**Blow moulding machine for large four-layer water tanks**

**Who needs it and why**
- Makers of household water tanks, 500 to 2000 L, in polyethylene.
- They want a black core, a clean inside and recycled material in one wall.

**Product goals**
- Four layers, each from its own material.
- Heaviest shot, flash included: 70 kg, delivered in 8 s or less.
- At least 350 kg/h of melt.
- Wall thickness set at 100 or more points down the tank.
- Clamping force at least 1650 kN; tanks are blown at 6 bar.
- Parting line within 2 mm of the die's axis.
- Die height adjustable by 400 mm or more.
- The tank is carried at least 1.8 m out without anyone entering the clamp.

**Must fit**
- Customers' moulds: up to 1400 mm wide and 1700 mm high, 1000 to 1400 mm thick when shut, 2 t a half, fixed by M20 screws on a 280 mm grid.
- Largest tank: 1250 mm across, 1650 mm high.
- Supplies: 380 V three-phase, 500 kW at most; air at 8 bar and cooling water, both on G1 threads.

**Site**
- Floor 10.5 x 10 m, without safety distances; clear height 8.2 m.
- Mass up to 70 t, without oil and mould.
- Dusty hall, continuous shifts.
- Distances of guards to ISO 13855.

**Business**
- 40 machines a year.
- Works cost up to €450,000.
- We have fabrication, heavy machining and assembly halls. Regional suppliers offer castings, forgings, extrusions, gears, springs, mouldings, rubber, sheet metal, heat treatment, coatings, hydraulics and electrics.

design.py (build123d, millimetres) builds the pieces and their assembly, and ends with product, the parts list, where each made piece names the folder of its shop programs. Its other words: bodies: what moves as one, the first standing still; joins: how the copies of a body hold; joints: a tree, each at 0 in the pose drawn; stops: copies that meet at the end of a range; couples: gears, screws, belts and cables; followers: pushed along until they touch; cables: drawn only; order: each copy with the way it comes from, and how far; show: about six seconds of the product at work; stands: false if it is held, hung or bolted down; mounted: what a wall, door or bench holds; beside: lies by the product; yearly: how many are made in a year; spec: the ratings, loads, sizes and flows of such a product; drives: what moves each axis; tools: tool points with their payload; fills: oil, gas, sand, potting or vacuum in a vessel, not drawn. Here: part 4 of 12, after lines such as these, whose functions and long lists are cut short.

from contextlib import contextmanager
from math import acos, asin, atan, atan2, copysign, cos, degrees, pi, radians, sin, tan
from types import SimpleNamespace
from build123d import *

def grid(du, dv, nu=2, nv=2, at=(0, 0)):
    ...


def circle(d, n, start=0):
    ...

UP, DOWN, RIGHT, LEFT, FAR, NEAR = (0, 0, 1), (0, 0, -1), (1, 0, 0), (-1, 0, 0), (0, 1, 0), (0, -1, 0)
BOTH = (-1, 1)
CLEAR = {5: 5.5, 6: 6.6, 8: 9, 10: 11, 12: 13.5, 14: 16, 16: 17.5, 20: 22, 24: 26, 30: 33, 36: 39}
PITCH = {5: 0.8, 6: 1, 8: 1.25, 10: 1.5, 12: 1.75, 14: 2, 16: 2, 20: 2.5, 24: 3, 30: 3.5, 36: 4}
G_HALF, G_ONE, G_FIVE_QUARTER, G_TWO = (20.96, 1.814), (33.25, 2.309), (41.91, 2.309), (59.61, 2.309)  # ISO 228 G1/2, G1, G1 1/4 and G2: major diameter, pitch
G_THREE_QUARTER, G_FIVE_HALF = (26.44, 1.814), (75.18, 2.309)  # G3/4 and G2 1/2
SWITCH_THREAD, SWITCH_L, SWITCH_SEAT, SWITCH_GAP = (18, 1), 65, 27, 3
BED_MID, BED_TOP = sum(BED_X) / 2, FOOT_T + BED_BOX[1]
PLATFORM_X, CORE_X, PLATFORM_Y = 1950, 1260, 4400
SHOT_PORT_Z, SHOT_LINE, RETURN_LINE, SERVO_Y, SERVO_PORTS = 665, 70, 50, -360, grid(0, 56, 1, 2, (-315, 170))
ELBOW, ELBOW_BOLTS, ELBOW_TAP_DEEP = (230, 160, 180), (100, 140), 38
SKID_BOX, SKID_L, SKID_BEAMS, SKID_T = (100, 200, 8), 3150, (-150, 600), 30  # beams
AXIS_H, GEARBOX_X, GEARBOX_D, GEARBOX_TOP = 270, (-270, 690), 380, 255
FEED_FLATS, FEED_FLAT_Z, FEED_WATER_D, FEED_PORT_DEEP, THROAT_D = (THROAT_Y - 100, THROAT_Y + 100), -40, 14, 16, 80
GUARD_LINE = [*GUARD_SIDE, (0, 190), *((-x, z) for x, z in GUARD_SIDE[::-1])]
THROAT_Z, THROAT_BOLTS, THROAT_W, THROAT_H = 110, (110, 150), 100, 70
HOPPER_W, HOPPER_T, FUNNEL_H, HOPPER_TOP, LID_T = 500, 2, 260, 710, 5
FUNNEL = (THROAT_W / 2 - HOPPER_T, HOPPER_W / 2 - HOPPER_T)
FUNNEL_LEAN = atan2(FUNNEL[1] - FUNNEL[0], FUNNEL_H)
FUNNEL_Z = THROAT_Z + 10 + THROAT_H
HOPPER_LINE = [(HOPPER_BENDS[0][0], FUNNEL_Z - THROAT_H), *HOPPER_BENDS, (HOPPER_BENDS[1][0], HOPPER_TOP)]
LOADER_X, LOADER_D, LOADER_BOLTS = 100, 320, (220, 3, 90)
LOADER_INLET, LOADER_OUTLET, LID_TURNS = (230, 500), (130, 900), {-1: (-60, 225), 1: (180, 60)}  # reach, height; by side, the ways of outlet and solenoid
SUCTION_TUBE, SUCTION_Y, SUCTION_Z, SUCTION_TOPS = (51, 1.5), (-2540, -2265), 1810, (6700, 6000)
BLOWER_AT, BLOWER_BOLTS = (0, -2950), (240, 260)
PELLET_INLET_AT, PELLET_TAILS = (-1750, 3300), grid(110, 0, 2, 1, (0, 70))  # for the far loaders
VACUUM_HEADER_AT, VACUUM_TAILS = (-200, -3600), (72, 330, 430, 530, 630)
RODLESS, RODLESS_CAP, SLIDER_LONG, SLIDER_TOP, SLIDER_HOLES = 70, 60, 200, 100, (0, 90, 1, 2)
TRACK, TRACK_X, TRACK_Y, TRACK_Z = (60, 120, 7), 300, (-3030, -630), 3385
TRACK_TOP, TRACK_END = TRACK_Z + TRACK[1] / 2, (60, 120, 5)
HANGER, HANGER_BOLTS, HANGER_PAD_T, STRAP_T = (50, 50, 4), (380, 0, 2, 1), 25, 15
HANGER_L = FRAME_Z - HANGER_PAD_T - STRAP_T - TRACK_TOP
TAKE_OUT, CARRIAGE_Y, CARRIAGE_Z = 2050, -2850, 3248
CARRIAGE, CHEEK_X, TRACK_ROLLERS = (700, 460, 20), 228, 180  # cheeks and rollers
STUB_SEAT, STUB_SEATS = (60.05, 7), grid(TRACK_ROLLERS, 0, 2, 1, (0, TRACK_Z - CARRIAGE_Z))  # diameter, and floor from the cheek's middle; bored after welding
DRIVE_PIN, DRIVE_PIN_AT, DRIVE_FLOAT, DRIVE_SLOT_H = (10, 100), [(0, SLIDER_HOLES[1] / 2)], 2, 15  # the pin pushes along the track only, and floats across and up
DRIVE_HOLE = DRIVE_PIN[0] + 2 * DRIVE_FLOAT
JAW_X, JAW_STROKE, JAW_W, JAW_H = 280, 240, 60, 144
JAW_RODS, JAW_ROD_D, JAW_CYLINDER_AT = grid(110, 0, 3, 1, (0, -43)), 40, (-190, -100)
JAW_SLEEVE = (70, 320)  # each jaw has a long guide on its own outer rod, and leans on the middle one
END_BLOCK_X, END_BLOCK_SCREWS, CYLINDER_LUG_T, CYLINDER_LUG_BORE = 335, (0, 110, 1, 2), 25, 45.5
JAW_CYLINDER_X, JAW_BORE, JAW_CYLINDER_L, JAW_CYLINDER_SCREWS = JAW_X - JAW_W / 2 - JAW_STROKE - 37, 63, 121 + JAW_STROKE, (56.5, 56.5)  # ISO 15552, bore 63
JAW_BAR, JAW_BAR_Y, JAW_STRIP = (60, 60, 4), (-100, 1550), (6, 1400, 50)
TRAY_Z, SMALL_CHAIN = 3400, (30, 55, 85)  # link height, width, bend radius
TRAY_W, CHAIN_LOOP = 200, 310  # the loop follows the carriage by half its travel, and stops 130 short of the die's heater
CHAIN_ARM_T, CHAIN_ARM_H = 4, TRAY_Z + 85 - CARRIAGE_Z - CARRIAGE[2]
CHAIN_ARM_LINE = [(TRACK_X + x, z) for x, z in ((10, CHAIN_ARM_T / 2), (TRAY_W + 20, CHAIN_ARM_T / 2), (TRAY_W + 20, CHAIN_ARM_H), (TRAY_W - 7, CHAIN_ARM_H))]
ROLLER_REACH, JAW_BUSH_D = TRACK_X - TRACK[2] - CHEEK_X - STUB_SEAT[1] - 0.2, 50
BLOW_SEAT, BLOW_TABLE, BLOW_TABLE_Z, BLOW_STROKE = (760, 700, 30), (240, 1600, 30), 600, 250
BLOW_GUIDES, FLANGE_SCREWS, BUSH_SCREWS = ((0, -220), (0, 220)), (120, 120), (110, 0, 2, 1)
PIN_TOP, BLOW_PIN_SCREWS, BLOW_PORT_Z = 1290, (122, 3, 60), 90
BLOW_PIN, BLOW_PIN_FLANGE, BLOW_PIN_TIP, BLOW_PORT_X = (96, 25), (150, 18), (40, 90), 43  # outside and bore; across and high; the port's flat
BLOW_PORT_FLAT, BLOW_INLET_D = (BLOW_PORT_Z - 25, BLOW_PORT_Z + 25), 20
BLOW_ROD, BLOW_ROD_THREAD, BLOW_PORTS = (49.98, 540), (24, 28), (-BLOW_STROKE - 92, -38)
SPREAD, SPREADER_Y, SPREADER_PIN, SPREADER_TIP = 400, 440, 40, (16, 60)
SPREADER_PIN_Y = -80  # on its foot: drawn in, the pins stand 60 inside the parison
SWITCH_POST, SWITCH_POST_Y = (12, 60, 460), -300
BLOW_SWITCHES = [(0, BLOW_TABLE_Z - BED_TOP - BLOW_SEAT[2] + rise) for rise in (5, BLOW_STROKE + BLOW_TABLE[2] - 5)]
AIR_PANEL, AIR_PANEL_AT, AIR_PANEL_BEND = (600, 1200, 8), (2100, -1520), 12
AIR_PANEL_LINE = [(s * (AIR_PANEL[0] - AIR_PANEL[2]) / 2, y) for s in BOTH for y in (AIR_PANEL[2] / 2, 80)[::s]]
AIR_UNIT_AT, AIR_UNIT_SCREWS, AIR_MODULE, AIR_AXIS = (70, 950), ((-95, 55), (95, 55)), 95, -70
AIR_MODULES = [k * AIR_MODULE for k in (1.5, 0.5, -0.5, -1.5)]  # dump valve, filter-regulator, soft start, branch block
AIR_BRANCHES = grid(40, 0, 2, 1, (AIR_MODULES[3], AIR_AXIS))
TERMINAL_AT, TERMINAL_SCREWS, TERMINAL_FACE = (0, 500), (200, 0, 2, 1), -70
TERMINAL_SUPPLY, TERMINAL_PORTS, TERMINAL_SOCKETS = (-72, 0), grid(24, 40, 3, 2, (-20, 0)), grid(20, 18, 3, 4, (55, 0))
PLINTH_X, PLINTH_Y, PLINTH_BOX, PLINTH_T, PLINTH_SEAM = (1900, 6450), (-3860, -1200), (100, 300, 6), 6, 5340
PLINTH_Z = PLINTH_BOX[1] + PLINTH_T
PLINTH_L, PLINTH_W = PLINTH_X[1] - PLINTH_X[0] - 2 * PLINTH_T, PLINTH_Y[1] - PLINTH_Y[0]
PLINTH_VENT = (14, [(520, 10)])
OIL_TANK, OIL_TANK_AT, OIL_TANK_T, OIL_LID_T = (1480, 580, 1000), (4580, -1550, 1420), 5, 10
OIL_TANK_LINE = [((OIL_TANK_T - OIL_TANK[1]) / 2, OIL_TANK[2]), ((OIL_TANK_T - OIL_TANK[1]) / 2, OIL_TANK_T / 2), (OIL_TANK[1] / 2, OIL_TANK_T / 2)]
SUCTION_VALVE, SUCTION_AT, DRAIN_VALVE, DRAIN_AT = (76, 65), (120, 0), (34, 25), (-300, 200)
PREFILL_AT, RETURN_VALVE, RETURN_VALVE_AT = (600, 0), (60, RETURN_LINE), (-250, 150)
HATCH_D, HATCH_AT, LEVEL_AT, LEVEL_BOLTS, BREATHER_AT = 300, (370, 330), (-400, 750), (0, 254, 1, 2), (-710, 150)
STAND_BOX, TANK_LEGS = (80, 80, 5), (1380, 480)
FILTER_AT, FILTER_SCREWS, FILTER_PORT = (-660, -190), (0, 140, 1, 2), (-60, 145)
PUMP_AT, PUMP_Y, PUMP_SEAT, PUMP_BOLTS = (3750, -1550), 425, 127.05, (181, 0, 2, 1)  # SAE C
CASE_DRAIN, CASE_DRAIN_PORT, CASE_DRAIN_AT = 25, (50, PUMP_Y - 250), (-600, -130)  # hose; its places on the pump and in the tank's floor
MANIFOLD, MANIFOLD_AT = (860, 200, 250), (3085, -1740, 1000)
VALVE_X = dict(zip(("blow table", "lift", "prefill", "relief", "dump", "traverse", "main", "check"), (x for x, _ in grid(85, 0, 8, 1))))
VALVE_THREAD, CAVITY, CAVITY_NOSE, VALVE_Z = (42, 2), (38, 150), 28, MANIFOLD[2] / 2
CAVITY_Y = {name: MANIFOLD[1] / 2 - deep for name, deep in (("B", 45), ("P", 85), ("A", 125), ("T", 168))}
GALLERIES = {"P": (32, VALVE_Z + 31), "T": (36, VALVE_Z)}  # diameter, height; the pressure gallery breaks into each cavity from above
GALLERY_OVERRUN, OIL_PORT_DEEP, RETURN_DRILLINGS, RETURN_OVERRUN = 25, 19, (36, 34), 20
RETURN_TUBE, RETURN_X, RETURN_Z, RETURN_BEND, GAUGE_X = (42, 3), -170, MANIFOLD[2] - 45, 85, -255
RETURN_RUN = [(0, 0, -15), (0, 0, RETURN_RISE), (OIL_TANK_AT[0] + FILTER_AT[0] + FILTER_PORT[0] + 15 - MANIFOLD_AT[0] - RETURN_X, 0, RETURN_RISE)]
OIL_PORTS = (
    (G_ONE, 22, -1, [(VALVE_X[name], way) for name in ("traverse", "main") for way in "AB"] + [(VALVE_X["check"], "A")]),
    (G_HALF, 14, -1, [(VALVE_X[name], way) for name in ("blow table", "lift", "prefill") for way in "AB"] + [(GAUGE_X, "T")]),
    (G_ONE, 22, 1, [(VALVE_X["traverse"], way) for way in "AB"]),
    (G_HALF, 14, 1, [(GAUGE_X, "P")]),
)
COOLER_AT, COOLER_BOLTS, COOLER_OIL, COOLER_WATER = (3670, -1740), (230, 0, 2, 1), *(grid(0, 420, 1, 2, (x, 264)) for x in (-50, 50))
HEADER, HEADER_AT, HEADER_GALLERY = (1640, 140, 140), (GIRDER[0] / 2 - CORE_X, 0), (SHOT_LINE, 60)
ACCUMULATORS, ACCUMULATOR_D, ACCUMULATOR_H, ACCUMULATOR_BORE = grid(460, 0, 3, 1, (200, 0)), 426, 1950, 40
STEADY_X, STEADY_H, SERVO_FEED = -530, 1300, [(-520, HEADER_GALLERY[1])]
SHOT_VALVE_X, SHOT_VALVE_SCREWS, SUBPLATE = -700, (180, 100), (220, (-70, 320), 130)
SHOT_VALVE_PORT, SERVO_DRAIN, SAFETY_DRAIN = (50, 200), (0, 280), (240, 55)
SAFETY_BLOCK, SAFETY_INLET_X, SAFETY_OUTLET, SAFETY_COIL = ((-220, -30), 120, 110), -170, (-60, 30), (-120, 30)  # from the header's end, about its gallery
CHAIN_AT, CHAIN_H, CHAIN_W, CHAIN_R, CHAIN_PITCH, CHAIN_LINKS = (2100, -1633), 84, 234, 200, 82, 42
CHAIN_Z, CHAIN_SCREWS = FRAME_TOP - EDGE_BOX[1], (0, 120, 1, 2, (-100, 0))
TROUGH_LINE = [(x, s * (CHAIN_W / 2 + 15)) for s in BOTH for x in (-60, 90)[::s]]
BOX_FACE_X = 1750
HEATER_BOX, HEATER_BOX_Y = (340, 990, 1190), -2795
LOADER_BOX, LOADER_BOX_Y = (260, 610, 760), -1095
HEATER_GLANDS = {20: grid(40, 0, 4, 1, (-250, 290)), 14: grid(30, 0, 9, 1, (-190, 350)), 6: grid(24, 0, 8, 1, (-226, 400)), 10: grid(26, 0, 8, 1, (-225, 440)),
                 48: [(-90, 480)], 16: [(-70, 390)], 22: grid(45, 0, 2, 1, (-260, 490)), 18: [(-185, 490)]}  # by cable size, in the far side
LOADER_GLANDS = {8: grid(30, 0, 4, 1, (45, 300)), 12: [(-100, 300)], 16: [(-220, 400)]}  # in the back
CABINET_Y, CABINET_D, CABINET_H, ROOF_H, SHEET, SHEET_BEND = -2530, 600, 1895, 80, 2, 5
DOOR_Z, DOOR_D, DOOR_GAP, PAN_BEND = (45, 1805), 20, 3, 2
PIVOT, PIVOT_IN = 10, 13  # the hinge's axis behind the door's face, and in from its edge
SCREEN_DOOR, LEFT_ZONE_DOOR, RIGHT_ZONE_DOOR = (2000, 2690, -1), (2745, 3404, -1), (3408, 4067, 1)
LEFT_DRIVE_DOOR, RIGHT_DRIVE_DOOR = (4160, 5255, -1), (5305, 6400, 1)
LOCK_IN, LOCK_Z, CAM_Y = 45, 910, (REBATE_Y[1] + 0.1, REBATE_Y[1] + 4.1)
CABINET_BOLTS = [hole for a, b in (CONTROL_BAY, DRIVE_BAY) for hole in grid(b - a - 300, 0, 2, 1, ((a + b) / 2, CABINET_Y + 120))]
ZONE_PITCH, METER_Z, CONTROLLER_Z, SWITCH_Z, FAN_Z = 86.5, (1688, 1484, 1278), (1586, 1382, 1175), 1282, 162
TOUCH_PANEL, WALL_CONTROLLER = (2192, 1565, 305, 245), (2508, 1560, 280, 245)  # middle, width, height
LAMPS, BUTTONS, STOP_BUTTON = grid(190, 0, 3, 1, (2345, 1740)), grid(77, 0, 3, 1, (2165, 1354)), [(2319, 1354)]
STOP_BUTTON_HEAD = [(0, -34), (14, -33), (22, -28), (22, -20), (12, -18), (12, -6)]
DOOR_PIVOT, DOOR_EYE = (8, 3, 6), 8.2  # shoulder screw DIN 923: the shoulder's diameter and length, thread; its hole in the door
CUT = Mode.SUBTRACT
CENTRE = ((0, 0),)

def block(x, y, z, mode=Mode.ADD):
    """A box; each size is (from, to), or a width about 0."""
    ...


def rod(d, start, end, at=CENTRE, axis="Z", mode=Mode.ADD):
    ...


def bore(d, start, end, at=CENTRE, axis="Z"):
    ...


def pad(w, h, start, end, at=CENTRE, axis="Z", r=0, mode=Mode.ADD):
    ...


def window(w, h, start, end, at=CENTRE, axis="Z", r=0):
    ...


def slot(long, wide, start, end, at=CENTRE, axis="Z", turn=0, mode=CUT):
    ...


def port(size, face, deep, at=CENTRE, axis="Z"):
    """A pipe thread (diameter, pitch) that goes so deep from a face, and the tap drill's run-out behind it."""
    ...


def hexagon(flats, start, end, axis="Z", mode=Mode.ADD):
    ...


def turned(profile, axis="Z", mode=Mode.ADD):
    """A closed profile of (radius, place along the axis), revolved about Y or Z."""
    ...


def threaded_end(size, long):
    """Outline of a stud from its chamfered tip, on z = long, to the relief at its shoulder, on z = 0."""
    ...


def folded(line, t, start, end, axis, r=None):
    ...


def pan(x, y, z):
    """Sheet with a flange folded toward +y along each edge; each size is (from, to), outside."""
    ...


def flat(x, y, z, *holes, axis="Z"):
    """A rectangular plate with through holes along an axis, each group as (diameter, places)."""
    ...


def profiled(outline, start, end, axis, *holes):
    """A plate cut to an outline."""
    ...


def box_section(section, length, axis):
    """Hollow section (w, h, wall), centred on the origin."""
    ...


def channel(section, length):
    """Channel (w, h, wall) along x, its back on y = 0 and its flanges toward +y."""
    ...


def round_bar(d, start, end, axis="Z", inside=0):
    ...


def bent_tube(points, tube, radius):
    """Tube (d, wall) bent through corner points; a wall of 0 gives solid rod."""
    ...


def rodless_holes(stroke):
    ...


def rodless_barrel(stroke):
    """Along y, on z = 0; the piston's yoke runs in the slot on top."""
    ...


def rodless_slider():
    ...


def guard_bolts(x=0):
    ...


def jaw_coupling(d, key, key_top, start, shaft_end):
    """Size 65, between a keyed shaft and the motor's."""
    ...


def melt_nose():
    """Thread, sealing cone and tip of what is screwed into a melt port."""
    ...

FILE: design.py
def make_elbow_heater():
    """Grips three sides of the elbow, where it stands out of the inlet heater."""
    long, wide, high = ELBOW
    with BuildPart() as part:
        block((95, long), (-wide / 2, wide / 2 + 25), high + 50)
        block((95, long), wide, high, CUT)
    return part.part


def make_melt_sensor():
    """Its diaphragm lies flush with the melt channel."""
    with BuildPart() as part:
        melt_nose()
        rod(12, 0, 110)
        hexagon(17, 95, 110)
        rod(32, 110, 190)
    return part.part


def make_hopper_flange():
    return flat(150, 190, (0, 10), (THROAT_D, CENTRE), (CLEAR[10], grid(*THROAT_BOLTS)))


def make_hopper_side():
    """Wall, funnel and throat in one, with open corners for the welds."""
    half, long = FUNNEL[1] - HOPPER_T * (1 - cos(FUNNEL_LEAN)), FUNNEL_H / cos(FUNNEL_LEAN) - HOPPER_T * tan(FUNNEL_LEAN / 2)
    with BuildPart() as part:
        folded(HOPPER_LINE, HOPPER_T, -half, half, "X")
        with BuildSketch(Plane((0, FUNNEL[0], FUNNEL_Z), RIGHT, (0, -cos(FUNNEL_LEAN), sin(FUNNEL_LEAN)))):
            Polygon((FUNNEL[0], 2 * HOPPER_T * tan(FUNNEL_LEAN / 2)), (FUNNEL[0], -THROAT_H), (half, -THROAT_H), (half, long), align=None)
            mirror(about=Plane.YZ)
        extrude(amount=-THROAT_H, mode=CUT)
    return part.part


def loader_screws():
    return [(LOADER_X + x, y) for x, y in circle(*LOADER_BOLTS)]


def make_hopper_lid():
    return flat(HOPPER_W, HOPPER_W, (0, LID_T), (140, [(LOADER_X, 0)]), (6, loader_screws()))


def radial(d, reach, z, turn, mode=Mode.ADD):
    with Locations(Rot(0, 0, turn) * Pos(reach / 2, 0, z) * Rot(0, 90, 0)):
        Cylinder(d / 2, reach, mode=mode)


def loader_pot(side):
    r, (outlet, solenoid) = LOADER_D / 2, LID_TURNS[side]
    with BuildPart() as part:
        rod(110, 100, 250, [(0, 910)], "X")  # back-flush bottle
        fillet(part.edges().filter_by(GeomType.CIRCLE), 40)
        rod(250, 0, 6)
        pad(160, 160, 0, 260, r=10)
        turned([(0, 250), (r - 40, 250), (r + 6, 265), (r + 6, 285), (r, 285), (r, 790), (r + 8, 790), (r + 8, 812), (r - 15, 840), (85, 865), (60, 870), (60, 960), (35, 985), (20, 1040), (0, 1040)])
        radial(SUCTION_TUBE[0], *LOADER_INLET, 180)
        radial(SUCTION_TUBE[0], *LOADER_OUTLET, outlet)
        radial(56, 200, 930, solenoid)
        with PolarLocations(r + 18, 3, 95):
            with Locations((0, 0, 745)):
                Box(44, 30, 130)  # lid clamps
        block((70, 150), 70, (150, 225))  # flap switch and counterweight
        rod(50, 70, 170, [(0, 70)], "X")
        rod(24, 0, 130, [(0, 910)], "X")
        turned([(0, 0), (70, 0), (70, 260), (r - 2, 330), (r - 2, 800), (50, 855), (50, 950), (0, 950)], mode=CUT)
        radial(SUCTION_TUBE[0] - 4, *LOADER_INLET, 180, CUT)
        radial(SUCTION_TUBE[0] - 4, *LOADER_OUTLET, outlet, CUT)
        bore(CLEAR[6], 0, 6, [(side * x, side * y) for x, y in circle(*LOADER_BOLTS)])
    return part.part


def make_left_loader():
    return loader_pot(-1)


def make_right_loader():
    return loader_pot(1)


def make_suction_bracket():
    return flat((-45, 45), SUCTION_Y[1] - SUCTION_Y[0] + 100, 8, (SUCTION_TUBE[0] + 0.4, grid(0, SUCTION_Y[1] - SUCTION_Y[0], 1, 2)))


def make_tall_suction_pipe():
    return round_bar(SUCTION_TUBE[0], 0, SUCTION_TOPS[0] - SUCTION_Z, inside=SUCTION_TUBE[0] - 2 * SUCTION_TUBE[1])


def make_short_suction_pipe():
    return round_bar(SUCTION_TUBE[0], 0, SUCTION_TOPS[1] - SUCTION_Z, inside=SUCTION_TUBE[0] - 2 * SUCTION_TUBE[1])


def make_vacuum_header():
    with BuildPart() as part:
        rod(160, 0, 5)
        rod(76, 0, 680)
        rod(SUCTION_TUBE[0], 0, 90, [(0, z) for z in VACUUM_TAILS], "Y")
        bore(72, 5, 678)
        bore(SUCTION_TUBE[0] - 4, 0, 90, [(0, z) for z in VACUUM_TAILS], "Y")
    return part.part


def make_pellet_inlet():
    with BuildPart() as part:
        block(80, 220, (0, 5))
        block(5, 220, (0, 125))
        rod(SUCTION_TUBE[0], 0, 70, PELLET_TAILS, "X")
        rod(63, -60, 0, PELLET_TAILS, "X")
        bore(SUCTION_TUBE[0] - 4, -60, 70, PELLET_TAILS, "X")
    return part.part


def make_blower_pad():
    return flat(300, 320, (0, 20), (10, grid(*BLOWER_BOLTS)))


def make_vacuum_blower():
    with BuildPart() as part:
        block(280, 300, (0, 10))
        rod(90, -190, 110, grid(100, 0, 2, 1, (0, 52)), "Y")  # silencers
        rod(380, 150, 270, [(0, 215)], "Y")
        rod(200, -160, 150, [(0, 215)], "Y")
        block(120, (60, 150), (10, 215))
        bore(SUCTION_TUBE[0] - 4, -190, -130, grid(100, 0, 2, 1, (0, 52)), "Y")
        bore(CLEAR[10], 0, 10, grid(*BLOWER_BOLTS))
    return part.part


# ---------------------------------------------------------------- Take-out
def make_hanger_pad():
    return flat(2 * TRACK_X, 80, (-HANGER_PAD_T, 0), (16, grid(*HANGER_BOLTS)))


def make_hanger_strap():
    return flat(2 * TRACK_X, 80, (-STRAP_T, 0), (CLEAR[16], grid(*HANGER_BOLTS)), (6, grid(*TERMINAL_SCREWS)))


def make_hanger():
    return box_section(HANGER, HANGER_L, "Z")


def make_track():
    return channel(TRACK, TRACK_Y[1] - TRACK_Y[0])


def make_track_end():
    return box_section(TRACK_END, 2 * TRACK_X, "X")


def make_track_strap():
    return flat(2 * TRACK_X, 60, (0, STRAP_T), (8, grid(44, 0, 2, 1)))


def make_take_out_cylinder():
    return rodless_barrel(TAKE_OUT)


def make_take_out_slider():
    return rodless_slider()


def make_carriage_plate():
    blocks = [hole for s in BOTH for hole in grid(*END_BLOCK_SCREWS, at=(s * END_BLOCK_X, 0))]
    return flat(*CARRIAGE[:2], (0, CARRIAGE[2]), (CLEAR[12], blocks), (DRIVE_HOLE, DRIVE_PIN_AT))


def make_carriage_cheek():
    with BuildPart() as part:
        block(20, 260, (CARRIAGE[2], TRACK_Z - CARRIAGE_Z + 45))
        bore(*STUB_SEAT, 10, STUB_SEATS, "X")
    return part.part


def make_carriage_driver():
    """It stops short of the cylinder's slider, whose pin stands in its cross slot."""
    top = TRACK_TOP - SLIDER_TOP - CARRIAGE_Z - DRIVE_FLOAT
    with BuildPart() as part:
        block(50, 160, (CARRIAGE[2], top))
        bore(DRIVE_HOLE + 4, CARRIAGE[2], top - DRIVE_SLOT_H, DRIVE_PIN_AT)
        slot(DRIVE_HOLE, DRIVE_PIN[0] + 0.2, top - DRIVE_SLOT_H, top, DRIVE_PIN_AT)
    return part.part


def make_drive_pin():
    """Shoulder screw ISO 7379, standing on its shoulder."""
    d, grip = DRIVE_PIN
    with BuildPart() as part:
        rod(8, -13, 0)
        rod(d, 0, grip)
        rod(16, grip, grip + 7)
        hexagon(5, grip + 3, grip + 7, mode=CUT)
    return part.part


def make_track_roller_stub():
    """Its nose carries the side roller, which runs on the channel's web."""
    with BuildPart() as part:
        rod(60, 0, 20, axis="X")
        rod(50, 20, ROLLER_REACH - 10, axis="X")
        rod(60, ROLLER_REACH - 10, ROLLER_REACH, axis="X")
    return part.part


def make_track_roller():
    with BuildPart() as part:
        rod(TRACK[1] - 2 * TRACK[2] - 0.3, 14, ROLLER_REACH - 4, axis="X")
        bore(50.06, 14, ROLLER_REACH, axis="X")
        for span in ((14, 20.1), (ROLLER_REACH - 10.1, ROLLER_REACH)):
            bore(60.4, *span, axis="X")
    return part.part


def make_cylinder_lug():
    y, z = JAW_CYLINDER_AT
    return flat((JAW_CYLINDER_X, JAW_CYLINDER_X + CYLINDER_LUG_T), (y - 40, y + 40), (z - 40, 0), (CYLINDER_LUG_BORE, [(y, z)]), (CLEAR[8], grid(*JAW_CYLINDER_SCREWS, at=(y, z))), axis="X")


def make_rod_block():
    with BuildPart() as part:
        block(30, 290, (-80, 0))
        bore(JAW_ROD_D, -15, 7, JAW_RODS, "X")
        bore(12, -28, 0, grid(*END_BLOCK_SCREWS))
    return part.part


def make_jaw_guide_rod():
    return round_bar(JAW_ROD_D - 0.04, -END_BLOCK_X - 6.9, END_BLOCK_X + 6.9, "X")


def make_jaw_carrier():
    """Cut away where the other jaw's sleeve passes."""
    y, z = JAW_CYLINDER_AT
    outline = [(-150, -5), (45, -5), (45, -85), (125, -85), (125, -JAW_H), (y - 25, -JAW_H), (y - 25, z + 25), (-150, z + 60)]
    return profiled(outline, -JAW_W / 2, JAW_W / 2, "X", (JAW_BUSH_D, JAW_RODS[:2]), (16, [(y, z)]))


def make_jaw_sleeve():
    return round_bar(JAW_SLEEVE[0], -JAW_W / 2 - JAW_SLEEVE[1], -JAW_W / 2, "X", JAW_BUSH_D)


def make_jaw_bush():
    return round_bar(JAW_BUSH_D + 0.04, -JAW_W / 2, JAW_W / 2, "X", JAW_ROD_D + 0.04)


def make_jaw_bar():
    return box_section(JAW_BAR, JAW_BAR_Y[1] - JAW_BAR_Y[0], "Y")


def make_jaw_strip():
    return flat(*JAW_STRIP, (16, grid(50, 0, 27, 1)), axis="X")  # the hot flash keys into the holes


def make_jaw_cylinder():
    long = JAW_CYLINDER_L
    with BuildPart() as part:
        pad(71, 71, -long, 0, axis="X", r=16)
        for start in (-long, -32):
            pad(75, 75, start, start + 32, axis="X", r=6)
        rod(45, 0, 26, axis="X")
        bore(JAW_BORE, 35 - long, -35, axis="X")
        bore(20.1, -35, 26, axis="X")
        bore(8, -16, 0, grid(*JAW_CYLINDER_SCREWS), "X")
        bore(12, -38, -13, [(-16, 0), (16 - long, 0)], "Y")  # push-in 12
        bore(8, 16 - long, -16, [(-18, 0)], "X")
    return part.part


def make_jaw_cylinder_rod():
    with BuildPart() as part:
        rod(JAW_BORE - 0.1, 35 + JAW_STROKE - JAW_CYLINDER_L, -35, axis="X")
        rod(20, -35, 37 + JAW_STROKE, axis="X")
        rod(16, 37 + JAW_STROKE, 69 + JAW_STROKE, axis="X")
    return part.part

def make_chain_tray():
    return flat((0, TRAY_W), (-80, CHAIN_LOOP + TAKE_OUT / 2 - 100), (-6, 0), (6, [(TRAY_W - 35, -20)]))


def make_take_out_chain():
    high, wide, r = SMALL_CHAIN
    top, loop = 1.5 * high + 2 * r + 10, CHAIN_LOOP
    with BuildPart() as part:
        folded([(-40, high / 2), (loop, high / 2), (loop, top), (loop - 300, top), (-TAKE_OUT / 2 - 65, 95)], high, -wide / 2, wide / 2, "X", r)
        bore(CLEAR[6], 0, high, [(0, -20)])
        bore(14, 6, high, [(0, -20)])
    return part.part


def make_chain_arm():
    with BuildPart() as part:
        folded(CHAIN_ARM_LINE, CHAIN_ARM_T, -135, -70, "Y")
    return part.part


# ---------------------------------------------------------------- Blow unit
def make_blow_seat():
    bushes = [hole for at in BLOW_GUIDES for hole in grid(*BUSH_SCREWS, at=at)]
    return flat(*BLOW_SEAT[:2], (0, BLOW_SEAT[2]), (100, CENTRE), (80, BLOW_GUIDES), (12, grid(*FLANGE_SCREWS) + bushes))


def make_blow_cylinder():
    with BuildPart() as part:
        pad(150, 150, 0, 20, r=12)
        rod(90, -BLOW_STROKE - 130, 0)
        bore(63, -BLOW_STROKE - 90, -40)
        bore(36.1, -40, 20)
        bore(10, 22, 45, [(0, z) for z in BLOW_PORTS], "X")
        bore(CLEAR[12], 0, 20, grid(*FLANGE_SCREWS))
    return part.part


def make_blow_cylinder_rod():
    shoulder = BLOW_TABLE_Z - BED_TOP - BLOW_SEAT[2]
    with BuildPart() as part:
        rod(62.9, -BLOW_STROKE - 90, -BLOW_STROKE - 40)
        rod(36, -BLOW_STROKE - 40, shoulder)
        rod(24, shoulder, shoulder + 28)
    return part.part


def make_guide_bush():
    with BuildPart() as part:
        pad(140, 90, 0, 20, r=30)
        rod(79.96, -130, 0)
        bore(50.04, -130, 20)
        bore(CLEAR[12], 0, 20, grid(*BUSH_SCREWS))
    return part.part


def make_blow_guide_rod():
    (d, long), (screw, reach) = BLOW_ROD, BLOW_ROD_THREAD
    with BuildPart() as part:
        turned([(0, reach), *threaded_end((screw, PITCH[screw]), reach), (d / 2, 0), (d / 2, 3 - long), (d / 2 - 3, -long), (0, -long)])
    return part.part


def make_blow_table():
    spreaders = [(x, y + s * SPREADER_Y) for s in BOTH for x, y in rodless_holes(SPREAD)]
    return flat(*BLOW_TABLE[:2], (0, BLOW_TABLE[2]), (24, CENTRE + BLOW_GUIDES), (10, circle(*BLOW_PIN_SCREWS)), (8, spreaders))


def blow_pin_outline():
    (flange, thick), (tip, cone), top = BLOW_PIN_FLANGE, BLOW_PIN_TIP, PIN_TOP - BLOW_TABLE_Z - BLOW_TABLE[2]
    return [(tip / 2, top), (BLOW_PIN[0] / 2, top - cone), (BLOW_PIN[0] / 2, thick), (flange / 2, thick), (flange / 2, 0)]


def make_blow_pin():
    outline, r = blow_pin_outline(), BLOW_PIN[0] / 2
    with BuildPart() as part:
        turned([(0, outline[0][1]), *outline, (0, 0)])
        bore(BLOW_PIN[1], BLOW_PORT_Z - 20, outline[0][1])
        bore(CLEAR[10], 0, BLOW_PIN_FLANGE[1], circle(*BLOW_PIN_SCREWS))
        block((BLOW_PORT_X, r), 2 * r, BLOW_PORT_FLAT, CUT)
        port(G_ONE, BLOW_PORT_X, -19, [(0, BLOW_PORT_Z)], "X")  # G1 port
        bore(BLOW_INLET_D, 0, BLOW_PORT_X, [(0, BLOW_PORT_Z)], "X")
    return part.part


def make_blow_elbow():
    """Screwed in along -x; its hose tail points toward -y."""
    with BuildPart() as part:
        rod(G_ONE[0], -16, 0, axis="X")
        hexagon(41, 0, 14, "X")
        block((14, 62), 38, 38)
        rod(26, -70, 0, [(43, 0)], "Y")
        bore(22, -16, 54, axis="X")
        bore(20, -70, 0, [(43, 0)], "Y")
    return part.part


def make_switch_post():
    return flat((0, SWITCH_POST[0]), SWITCH_POST[1], (0, SWITCH_POST[2]), (SWITCH_THREAD[0], BLOW_SWITCHES), axis="X")


def make_spreader_cylinder():
    return rodless_barrel(SPREAD)


def make_spreader_slider():
    return rodless_slider()


def make_spreader_foot():
    return flat(RODLESS, (SPREADER_PIN_Y - 30, 75), (0, 15), (CLEAR[8], grid(*SLIDER_HOLES)))


def make_spreader_pin():
    top = PIN_TOP - BLOW_TABLE_Z - BLOW_TABLE[2] - SLIDER_TOP - 15
    with BuildPart() as part:
        turned([(0, 0), (SPREADER_PIN / 2, 0), (SPREADER_PIN / 2, top - SPREADER_TIP[1]), (SPREADER_TIP[0] / 2, top), (0, top)])
    return part.part


# ---------------------------------------------------------------- Air
def make_air_panel():
    _, high, thick = AIR_PANEL
    with BuildPart() as part:
        folded(AIR_PANEL_LINE, thick, 0, high, "Z", AIR_PANEL_BEND)
        bore(8, 0, thick, [(AIR_UNIT_AT[0] + x, AIR_UNIT_AT[1] + z) for x, z in AIR_UNIT_SCREWS], "Y")
        bore(6, 0, thick, grid(*TERMINAL_SCREWS, at=TERMINAL_AT), "Y")
        bore(40, 0, thick, [(0, high - 50)], "Y")  # sling hole
    return part.part


def make_air_service_unit():
    """The air enters the dump valve from below and flows toward -x."""
    dump, regulator, starter, _ = ([(x, AIR_AXIS)] for x in AIR_MODULES)
    with BuildPart() as part:
        block(4 * AIR_MODULE, (AIR_AXIS - AIR_MODULE / 2, AIR_AXIS + AIR_MODULE / 2), 80)
        pad(26, 60, AIR_AXIS, 0, [(x, 0) for x, _ in AIR_UNIT_SCREWS], "Y")  # wall brackets
        pad(26, 140, -4, 0, [(x, 0) for x, _ in AIR_UNIT_SCREWS], "Y")
        rod(50, 0, 70, dump + starter)
        pad(14, 70, 70, 95, dump)  # handle with its padlock hole
        bore(8, AIR_MODULES[0] - 7, AIR_MODULES[0] + 7, [(AIR_AXIS - 25, 83)], "X")
        rod(68, 0, 175, regulator)
        rod(80, -235, 0, regulator)  # filter bowl
        rod(50, AIR_AXIS - 72, AIR_AXIS, [(AIR_MODULES[1], 0)], "Y")  # gauge
        bore(25, -2 * AIR_MODULE, AIR_MODULES[0] + 13, [(AIR_AXIS, 0)], "X")
        bore(24, -40, 0, dump)
        port(G_ONE, -40, 19, dump)  # G1 port
        port(G_ONE, -2 * AIR_MODULE, 19, [(AIR_AXIS, 0)], "X")
        rod(20, -58, 0, AIR_BRANCHES)  # push-in 12
        bore(12, -58, 0, AIR_BRANCHES)
        bore(CLEAR[8], -4, 0, AIR_UNIT_SCREWS, "Y")
    return part.part


def make_blow_valve():
    """Its nipple is screwed in along +x; the hose tail points down."""
    with BuildPart() as part:
        rod(G_ONE[0], 0, 16, axis="X")
        hexagon(41, -12, 0, "X")
        block((-112, -12), 80, 90)
        rod(48, -185, -112, axis="X")  # silencer on the vent
        pad(36, 50, 45, 110, [(-62, 0)], r=4)  # coil
        rod(26, -95, -45, [(-62, 0)])
        bore(24, -74, 16, axis="X")
        bore(20, -95, 0, [(-62, 0)])
    return part.part


def make_valve_terminal():
    with BuildPart() as part:
        block(220, (-12, 0), 80)
        block(176, (-40, 0), 80)
        pad(22, 76, TERMINAL_FACE, -40, [TERMINAL_SUPPLY, *((x, 0) for x, _ in TERMINAL_PORTS[::2])], "Y")  # supply plate and valves
        block((22, 88), (TERMINAL_FACE + 10, -40), 78)  # inputs, outputs and bus
        rod(12, TERMINAL_FACE, TERMINAL_FACE + 10, TERMINAL_SOCKETS, "Y")
        bore(12, TERMINAL_FACE, -45, [TERMINAL_SUPPLY], "Y")  # push-in 12
        bore(10, TERMINAL_FACE, -45, TERMINAL_PORTS, "Y")  # push-in 10
        bore(CLEAR[6], -12, 0, grid(*TERMINAL_SCREWS), "Y")
    return part.part


# ---------------------------------------------------------------- Plinth and power pack
def make_plinth_beam():
    with BuildPart() as part:
        add(box_section(PLINTH_BOX, PLINTH_L, "X"))
        bore(PLINTH_VENT[0], -PLINTH_BOX[0], 0, PLINTH_VENT[1], "Y")
    return part.part


def make_plinth_tie():
    return box_section(PLINTH_BOX, PLINTH_W - 2 * PLINTH_BOX[0], "Y")


def make_plinth_end():
    return flat(PLINTH_T, PLINTH_W, PLINTH_BOX[1])


def plinth_deck(start, end):
    holes = [(x - start, y - PLINTH_Y[0]) for x, y in CABINET_BOLTS + grid(*COOLER_BOLTS, at=COOLER_AT) if start < x < end]
    return flat((0, end - start), (0, PLINTH_W), (0, PLINTH_T), (8, holes))


def make_long_plinth_deck():
    return plinth_deck(PLINTH_X[0], PLINTH_SEAM)


def make_short_plinth_deck():
    return plinth_deck(PLINTH_SEAM, PLINTH_X[1])


def make_pump_skid():
    return flat(570, (360, 1300), (-AXIS_H - SKID_T, -AXIS_H), (8, guard_bolts()))


def make_pump_bracket():
    """It shuts the end of the coupling guard to within 4."""
    (x, eaves), (_, ridge) = GUARD_LINE[2:4]
    outline = [(5 - x, -AXIS_H), (x - 5, -AXIS_H), (x - 5, eaves - 3), (0, ridge - 5), (5 - x, eaves - 3)]
    return profiled(outline, PUMP_Y, PUMP_Y + 20, "Y", (PUMP_SEAT, CENTRE), (16, grid(*PUMP_BOLTS)))  # SAE C mount


def make_pump():
    with BuildPart() as part:
        pad(218, 140, PUMP_Y - 18, PUMP_Y, axis="Y", r=60)
        rod(127, PUMP_Y - 90, PUMP_Y + 12.7, axis="Y")
        pad(180, 180, PUMP_Y - 317, PUMP_Y - 85, axis="Y", r=30)
        block(70, (PUMP_Y - 300, PUMP_Y - 180), (90, 140))  # compensator
        rod(84, 0, 105, [(0, PUMP_Y - 130)])
        bore(SUCTION_VALVE[1], 40, 105, [(0, PUMP_Y - 130)])  # suction port
        bore(32, PUMP_Y - 317, PUMP_Y - 250, axis="Y")  # pressure port
        bore(CASE_DRAIN, 60, 90, [CASE_DRAIN_PORT])
        bore(31.85, PUMP_Y - 200, PUMP_Y + 13, axis="Y")
        bore(CLEAR[16], PUMP_Y - 18, PUMP_Y, grid(*PUMP_BOLTS), "Y")
    return part.part


def make_pump_shaft():
    with BuildPart() as part:
        rod(31.75, PUMP_Y - 200, PUMP_Y + 56, axis="Y")
        block(7.94, (PUMP_Y + 20, PUMP_Y + 54), (0, 19.3))
    return part.part


def make_pump_coupling():
    return jaw_coupling(31.75, 7.94, 19.6, PUMP_Y + 23, PUMP_Y + 56)


def make_tank_leg():
    return box_section(STAND_BOX, OIL_TANK_AT[2] - PLINTH_Z, "Z")


def make_oil_tank_shell():
    with BuildPart() as part:
        folded(OIL_TANK_LINE, OIL_TANK_T, -OIL_TANK[0] / 2, OIL_TANK[0] / 2, "X")
        for valve, at in ((SUCTION_VALVE, SUCTION_AT), (SUCTION_VALVE, PREFILL_AT), (DRAIN_VALVE, DRAIN_AT)):
            bore(valve[1], 0, OIL_TANK_T, [at])
        bore(CASE_DRAIN, 0, OIL_TANK_T, [CASE_DRAIN_AT])
    return part.part


def make_oil_tank_front():
    return flat(OIL_TANK[0], (-OIL_TANK_T, 0), (OIL_TANK_T, OIL_TANK[2]), (HATCH_D, [HATCH_AT]), (RETURN_VALVE[1], [RETURN_VALVE_AT]), (10, grid(*LEVEL_BOLTS, at=LEVEL_AT)), axis="Y")


def tank_valve(size, shut=False):
    """Hangs from its weld end."""
    outside, passage = size
    long = 2 * outside + 30
    with BuildPart() as part:
        rod(outside, -long, 0)
        rod(1.5 * outside, -0.7 * long, -0.3 * long)
        rod(16, 0, outside + 10, [(0, -long / 2)], "Y")
        with Locations(Pos(0, outside + 7, -long / 2) * Rot(0, 90 * shut, 0) * Pos(0, 0, 12 - 0.4 * long)):
            Box(22, 6, 0.8 * long)  # lever
        bore(passage, -long, 0)
        if shut:
            rod(outside, -0.6 * long, -0.4 * long)
    return part.part


def make_suction_valve():
    return tank_valve(SUCTION_VALVE)


def make_return_valve():
    return tank_valve(RETURN_VALVE)


def make_drain_valve():
    return tank_valve(DRAIN_VALVE, shut=True)


def make_tank_hatch():
    with BuildPart() as part:
        rod(HATCH_D + 80, 0, 24, axis="Y")
        rod(18, 24, 31, circle(HATCH_D + 44, 8), "Y")
        bore(HATCH_D, 0, 18, axis="Y")
    return part.part


def make_level_gauge():
    with BuildPart() as part:
        pad(40, LEVEL_BOLTS[1] + 36, 0, 30, axis="Y", r=8)
        rod(10, -12, 0, grid(*LEVEL_BOLTS), "Y")  # banjo bolts
        bore(4, -12, 15, grid(*LEVEL_BOLTS), "Y")
        bore(12, -LEVEL_BOLTS[1] / 2 - 5, LEVEL_BOLTS[1] / 2 + 5, [(0, 15)])
    return part.part


def make_breather():
    with BuildPart() as part:
        turned([(0, 25), (12, 25), (12, -14), (G_ONE[0] / 2, -14), (G_ONE[0] / 2, 0), (24, 0), (24, 12), (38, 12), (38, 50), (30, 58), (0, 58)])
        bore(8, -38, 38, [(0, 19)], "X")
    return part.part


def make_oil_tank_end():
    return flat(OIL_TANK_T, OIL_TANK[1], (0, OIL_TANK[2]))


def make_oil_tank_baffle():
    return flat(OIL_TANK_T, OIL_TANK[1] - 2 * OIL_TANK_T, (30, 700))


def make_oil_tank_lid():
    return flat(OIL_TANK[0] + 20, OIL_TANK[1] + 20, (0, OIL_LID_T), (102, [FILTER_AT]), (10, grid(*FILTER_SCREWS, at=FILTER_AT)), (G_ONE[0], [BREATHER_AT]))


def make_return_filter():
    x, z = FILTER_PORT
    with BuildPart() as part:
        turned([(0, -400), (50, -400), (50, 0), (55, 0), (55, 205), (64, 205), (64, 222), (30, 235), (0, 235)])
        pad(110, 170, 0, 10, r=30)
        rod(60, x - 10, 0, [(0, z)], "X")
        bore(RETURN_TUBE[0], x - 10, x + 15, [(0, z)], "X")
        bore(RETURN_TUBE[0] - 2 * RETURN_TUBE[1], x, 0, [(0, z)], "X")
        bore(80, -400, 190)
        bore(CLEAR[10], 0, 10, grid(*FILTER_SCREWS))
    return part.part


def make_return_pipe():
    return bent_tube(RETURN_RUN, RETURN_TUBE, RETURN_BEND)


def make_manifold_leg():
    return box_section(STAND_BOX, MANIFOLD_AT[2] - PLINTH_Z, "Z")


def passage_z(way):
    return GALLERIES[way][1] if way in GALLERIES else VALVE_Z


def make_oil_manifold():
    """Every drilling ends in a port. The tank gallery leaves for the cooler, and comes back under the return pipe."""
    (long, deep, high), valves = MANIFOLD, [(x, VALVE_Z) for x in VALVE_X.values()]
    with BuildPart() as part:
        block(long, deep, (0, high))
        port(VALVE_THREAD, deep / 2, -26, valves, "Y")
        bore(CAVITY[0], deep / 2 - CAVITY[1], deep / 2, valves, "Y")
        bore(CAVITY_NOSE, CAVITY_Y["T"], deep / 2, valves, "Y")
        for way, (d, z) in GALLERIES.items():
            bore(d, valves[0][0] - GALLERY_OVERRUN, long / 2, [(CAVITY_Y[way], z)], "X")
            port(G_FIVE_QUARTER, long / 2, -22, [(CAVITY_Y[way], z)], "X")
        for size, d, side, places in OIL_PORTS:
            face = high * (side > 0)
            for x, way in places:
                bore(d, face, passage_z(way), [(x, CAVITY_Y[way])])
            port(size, face, -OIL_PORT_DEEP * side, [(x, CAVITY_Y[way]) for x, way in places])
        port(G_FIVE_QUARTER, deep / 2, -22, [(RETURN_X, RETURN_Z)], "Y")
        bore(RETURN_DRILLINGS[0], -RETURN_OVERRUN, deep / 2, [(RETURN_X, RETURN_Z)], "Y")
        bore(RETURN_DRILLINGS[1], RETURN_Z, high, [(RETURN_X, 0)])
        bore(RETURN_TUBE[0] + 0.2, high + RETURN_RUN[0][2], high, [(RETURN_X, 0)])
    return part.part


def cartridge(*ways):
    """Screwed in along -y, with a groove at each side port and sealing lands between them."""
    rod(VALVE_THREAD[0], -22, 0, axis="Y")
    rod(CAVITY[0] - 0.06, 2 - CAVITY[1], -22, axis="Y")
    hexagon(50, 0, 20, "Y")
    for y in (CAVITY_Y[way] - MANIFOLD[1] / 2 for way in ways):
        turned([(14, y - 11), (20, y - 11), (20, y + 11), (14, y + 11)], "Y", CUT)


def solenoid_cartridge(long, *ways):
    with BuildPart() as part:
        cartridge(*ways)
        rod(56, 20, long, axis="Y")
        block(30, (60, 90), (0, 45))  # coil plug A
    return part.part


def make_oil_valve():
    return solenoid_cartridge(150, "A", "P", "B")


def make_dump_valve():
    return solenoid_cartridge(100, "P")


def make_relief_valve():
    with BuildPart() as part:
        cartridge("P")
        rod(32, 20, 70, axis="Y")
        rod(10, 70, 95, axis="Y")  # setting screw
        hexagon(17, 70, 78, "Y")
    return part.part


def make_check_valve():
    """Drawn open."""
    inlet, outlet = (CAVITY_Y[way] - MANIFOLD[1] / 2 for way in "AP")
    with BuildPart() as part:
        cartridge("A", "P")
        bore(22, inlet - 10, outlet + 10, axis="Y")
        bore(18, -20, 20, [(0, inlet), (0, outlet)])
    return part.part


def make_oil_gauge():
    with BuildPart() as part:
        rod(G_HALF[0], -14, 0)
        hexagon(27, 0, 30)
        rod(100, -20, 20, [(0, 75)], "Y")
        bore(90, 17, 20, [(0, 75)], "Y")
        bore(4, -14, 20)
    return part.part


def make_accumulator_header():
    (long, deep, high), (d, z) = HEADER, HEADER_GALLERY
    with BuildPart() as part:
        block(long, deep, (0, high))
        port(G_TWO, high, -35, ACCUMULATORS)  # G2 ports
        bore(ACCUMULATOR_BORE, z, high, ACCUMULATORS)
        bore(d, -long / 2, ACCUMULATORS[-1][0] + GALLERY_OVERRUN, [(0, z)], "X")
        port(G_FIVE_HALF, -long / 2, 30, [(0, z)], "X")  # G2 1/2 inlet
        bore(d - 2, z, high, [(SHOT_VALVE_X, 0)])
        bore(16, high - 40, high, grid(*SHOT_VALVE_SCREWS, at=(SHOT_VALVE_X, 0)))
        bore(25, 0, deep / 2, SERVO_FEED, "Y")
        port(G_ONE, deep / 2, -OIL_PORT_DEEP, SERVO_FEED, "Y")  # G1 port
    return part.part


def make_steady_post():
    return box_section(STAND_BOX, STEADY_H, "Z")


def make_accumulator_steady():
    rim, (first, _), (last, _) = ACCUMULATOR_D / 2 + 30, ACCUMULATORS[0], ACCUMULATORS[-1]
    half = [(STEADY_X - 50, 50), (first - 120, rim), (last + rim, rim)]
    return profiled(half + [(x, -y) for x, y in half[::-1]], 0, 15, "Z", (ACCUMULATOR_D + 2, ACCUMULATORS))


def make_shot_valve():
    """On its subplate, which stands on z = 0."""
    wide, deep, high = SUBPLATE
    with BuildPart() as part:
        block(wide, deep, (0, high))
        block(140, (deep[0], 150), (high, high + 130))  # main stage
        block(50, (deep[0], 150), (high + 130, high + 190))  # pilot stage and its electronics
        bore(CLEAR[16], 0, high, grid(*SHOT_VALVE_SCREWS))
        bore(SHOT_LINE - 2, 0, high - 20)  # P
        bore(SHOT_LINE, high - 40, high, [SHOT_VALVE_PORT])  # A
        bore(RETURN_LINE, 100, deep[1], [(0, high / 2 - 10)], "Y")  # T
        bore(25, high / 2, high, [SERVO_DRAIN])
        bore(25, -wide / 2, 0, [SAFETY_DRAIN], "X")
    return part.part


def make_safety_block():
    """Its union nipple points to +x. The check valve in its inlet holds the accumulators' oil back if the hose fails, and the sequence valve there serves the clamp first."""
    (end, face), deep, high = SAFETY_BLOCK
    front, top, gauge = -deep / 2, high / 2, end + 40
    with BuildPart() as part:
        block(*SAFETY_BLOCK)
        hexagon(90, face, 0, "X")
        rod(G_FIVE_HALF[0], 0, 25, axis="X")
        rod(24, front - 25, front, [(SAFETY_INLET_X, 0)], "Y")  # shut-off valve and its lever
        block((SAFETY_INLET_X - 15, SAFETY_INLET_X + 15), (front - 31, front - 25), (-15, 110))
        rod(18, front - 30, front, [(face - 50, 0)], "Y")  # hand dump valve
        rod(60, front - 45, front - 30, [(face - 50, 0)], "Y")
        rod(36, top, top + 70, [(face - 50, -30)])  # sealed relief valve
        rod(45, top, top + 90, [SAFETY_COIL])  # dump valve, open without current
        rod(45, -front, 60 - front, [(face - 45, 0)], "Y")  # sequence valve, drained into T
        rod(20, top, top + 80, [(gauge, -20)])  # pressure gauge
        rod(100, -40, 0, [(gauge, top + 120)], "Y")
        bore(90, -40, -37, [(gauge, top + 120)], "Y")
        bore(32, SAFETY_INLET_X - 20, 25, axis="X")
        bore(30, 0, -front, [(SAFETY_INLET_X, 0)], "Y")  # P
        bore(25, top - 25, top, [SAFETY_OUTLET])  # T
    return part.part


def make_accumulator():
    top = ACCUMULATOR_H - 40
    with BuildPart() as part:
        rod(ACCUMULATOR_D, 95, top)
        fillet(part.edges().filter_by(GeomType.CIRCLE), 120)
        rod(100, 0, 130)
        rod(G_TWO[0], -30, 0)
        rod(50, top, ACCUMULATOR_H)
        bore(ACCUMULATOR_BORE, -30, 175)
        bore(ACCUMULATOR_D - 30, 175, top - 70)
    return part.part


def make_oil_cooler():
    with BuildPart() as part:
        block(260, 160, (0, 4))
        pad(190, 520, -80, 80, [(0, 264)], "Y", r=25)
        rod(46, -115, -80, COOLER_OIL + COOLER_WATER, "Y")
        for (x, low), (_, top) in (COOLER_OIL, COOLER_WATER):
            window(40, top - low + 40, -60, 60, [(x, (low + top) / 2)], "Y")
            bore(30, -115, 0, [(x, low), (x, top)], "Y")
        port(G_ONE, -115, 19, COOLER_WATER, "Y")  # G1 ports
        bore(CLEAR[8], 0, 4, grid(*COOLER_BOLTS))
    return part.part


# ---------------------------------------------------------------- Cable chain and the boxes on the platform
def make_chain_bracket():
    return flat((PLATFORM_X - CHAIN_AT[0] - 130, 0), CHAIN_W, (-10, 0), (10, grid(*CHAIN_SCREWS)))


def make_cable_chain():
    """From its bracket over a quarter bend, then hanging straight down."""
    mid, drop = CHAIN_H / 2, CHAIN_H / 2 - CHAIN_R
    links = [drop - k * CHAIN_PITCH for k in range(CHAIN_LINKS)]
    pins = [(CHAIN_R * cos(radians(a)), drop + CHAIN_R * sin(radians(a))) for a in (22.5, 45, 67.5, 90)] + [(CHAIN_R, z) for z in links]
    with BuildPart() as part:
        for s in BOTH:
            folded([(-140, mid), (CHAIN_R, mid), (CHAIN_R, links[-1] - 60)], CHAIN_H, s * (CHAIN_W / 2 - 17), s * CHAIN_W / 2, "Y", CHAIN_R - mid)
            rod(26, s * CHAIN_W / 2, s * (CHAIN_W / 2 + 8), pins, "Y")
        pad(12, 28, 1 - CHAIN_W / 2, CHAIN_W / 2 - 1, [(CHAIN_R + s * (mid - 7), z - CHAIN_PITCH / 2) for z in links for s in BOTH], "Y")
        block((-135, -65), CHAIN_W - 2, (0, 10))
        bore(CLEAR[10], 0, 10, grid(*CHAIN_SCREWS))
    return part.part


def make_chain_trough():
    with BuildPart() as part:
        folded(TROUGH_LINE, 4, 0, 1300, "Z")
    return part.part


def box_bolts(size, x=0, y=0):
    return grid(0, size[1] + 40, 1, 2, (x - size[0] / 2, y))


def deck_box_bolts(x=BOX_FACE_X):
    return box_bolts(HEATER_BOX, x, HEATER_BOX_Y) + box_bolts(LOADER_BOX, x, LOADER_BOX_Y)


def enclosure(size, covers, glands, wall, axis):
    """The origin is the foot of the face with the lift-off covers, which looks toward +x."""
    deep, long, high = size
    with BuildPart() as part:
        block((-deep, -18), long, (0, high))
        block((2 - deep, -20), long - 4, (4, high - 2), CUT)
        pad(long / covers - 24, high - 60, -18, 0, grid(long / covers - 16, 0, covers, 1, (0, high / 2)), "X", r=4)
        pad(28, 130, 0, 10, [(50, high / 2 - 60)], "X", r=6)  # handle
        rod(60, 0, 22, [(long / 4 - 60, high - 220)], "X")  # isolator
        block((-deep / 2 - 40, -deep / 2 + 40), long + 70, (0, 4))
        bore(CLEAR[8], 0, 4, box_bolts(size))
        for d, places in glands.items():
            rod(d + 12, wall, wall + copysign(d + 12, wall), places, axis)
            bore(d, wall, wall + copysign(d + 12, wall), places, axis)
        for s in BOTH:
            rod(54, s * (long / 2 - 50), s * (long / 2 - 38), [(-deep / 2, high + 24)], "Y")  # lifting eyes
            bore(30, s * (long / 2 - 50), s * (long / 2 - 38), [(-deep / 2, high + 24)], "Y")
    return part.part


def make_heater_box():
    return enclosure(HEATER_BOX, 2, HEATER_GLANDS, HEATER_BOX[1] / 2, "Y")


def make_loader_box():
    return enclosure(LOADER_BOX, 1, LOADER_GLANDS, -LOADER_BOX[0], "X")


def make_deck_stop_button():
    with BuildPart() as part:
        turned([*STOP_BUTTON_HEAD, (14.5, -4), (14.5, 0), (0, 0)], "Y")
    return part.part


def make_beacon():
    with BuildPart() as part:
        rod(75, 0, 130)
        fillet(part.edges().sort_by(Axis.Z)[-1], 25)
    return part.part


# ---------------------------------------------------------------- Control cabinet
def middle(span):
    return (span[0] + span[1]) / 2


def pivot_x(door):
    return door[0] + PIVOT_IN if door[2] < 0 else door[1] - PIVOT_IN


def lock_x(door):
    return door[1] - LOCK_IN if door[2] < 0 else door[0] + LOCK_IN


def zones(door, heights, last_row):
    """Two full rows of seven, and so many at the right of a third."""
    rows = [grid(ZONE_PITCH, 0, 7, 1, (middle(door), z)) for z in heights]
    return rows[0] + rows[1] + rows[2][7 - last_row:]


def door_fittings(door):
    """Where a door has meters, controllers, 22 mm devices and fans."""
    switches = grid(ZONE_PITCH, 0, 7, 1, (middle(door), SWITCH_Z))
    if door == SCREEN_DOOR:
        return [], [], LAMPS + BUTTONS + STOP_BUTTON, []
    if door == LEFT_ZONE_DOOR:
        return zones(door, METER_Z, 0), zones(door, CONTROLLER_Z, 0), switches[:4], [(middle(door), FAN_Z)]
    if door == RIGHT_ZONE_DOOR:
        return zones(door, METER_Z, 2), zones(door, CONTROLLER_Z, 1), switches[:3], [(middle(door), FAN_Z)]
    return [], [], [], grid(412, 0, 2, 1, (middle(door), FAN_Z))


def cabinet_door(door):
    """A pan with four flanges; the origin is on its hinge's axis, level with the cabinet's foot."""
    def own(places):
        return [(x - pivot_x(door), z) for x, z in places]

    left, right, (low, high) = door[0] - pivot_x(door), door[1] - pivot_x(door), DOOR_Z
    sheet = (-PIVOT, SHEET - PIVOT)
    meters, controllers, devices, fans = door_fittings(door)
    with BuildPart() as part:
        pan((left, right), (-PIVOT, DOOR_D - PIVOT), DOOR_Z)
        bore(DOOR_EYE, low, high)
        for wide, tall, places in ((45, 45, meters), (45, 92, controllers), (177, 177, fans), (22, 100, [(lock_x(door), LOCK_Z)] * (door != LEFT_ZONE_DOOR))):
            if places:
                window(wide, tall, *sheet, own(places), "Y")
        if devices:
            bore(22.4, *sheet, own(devices), "Y")  # holes for the 22 mm devices
        if door == SCREEN_DOOR:
            for x, z, wide, tall in (TOUCH_PANEL, WALL_CONTROLLER):
                window(wide - 20, tall - 20, *sheet, own([(x, z)]), "Y")
    return part.part


def make_screen_door():
    return cabinet_door(SCREEN_DOOR)


def make_left_zone_door():
    return cabinet_door(LEFT_ZONE_DOOR)


def make_right_zone_door():
    return cabinet_door(RIGHT_ZONE_DOOR)


def make_left_drive_door():
    return cabinet_door(LEFT_DRIVE_DOOR)


def make_right_drive_door():
    return cabinet_door(RIGHT_DRIVE_DOOR)


def shell_line(bay):
    return [(s * (bay[1] - bay[0] - SHEET) / 2, y) for s in BOTH for y in (CABINET_D - 1, SHEET)[::s]]
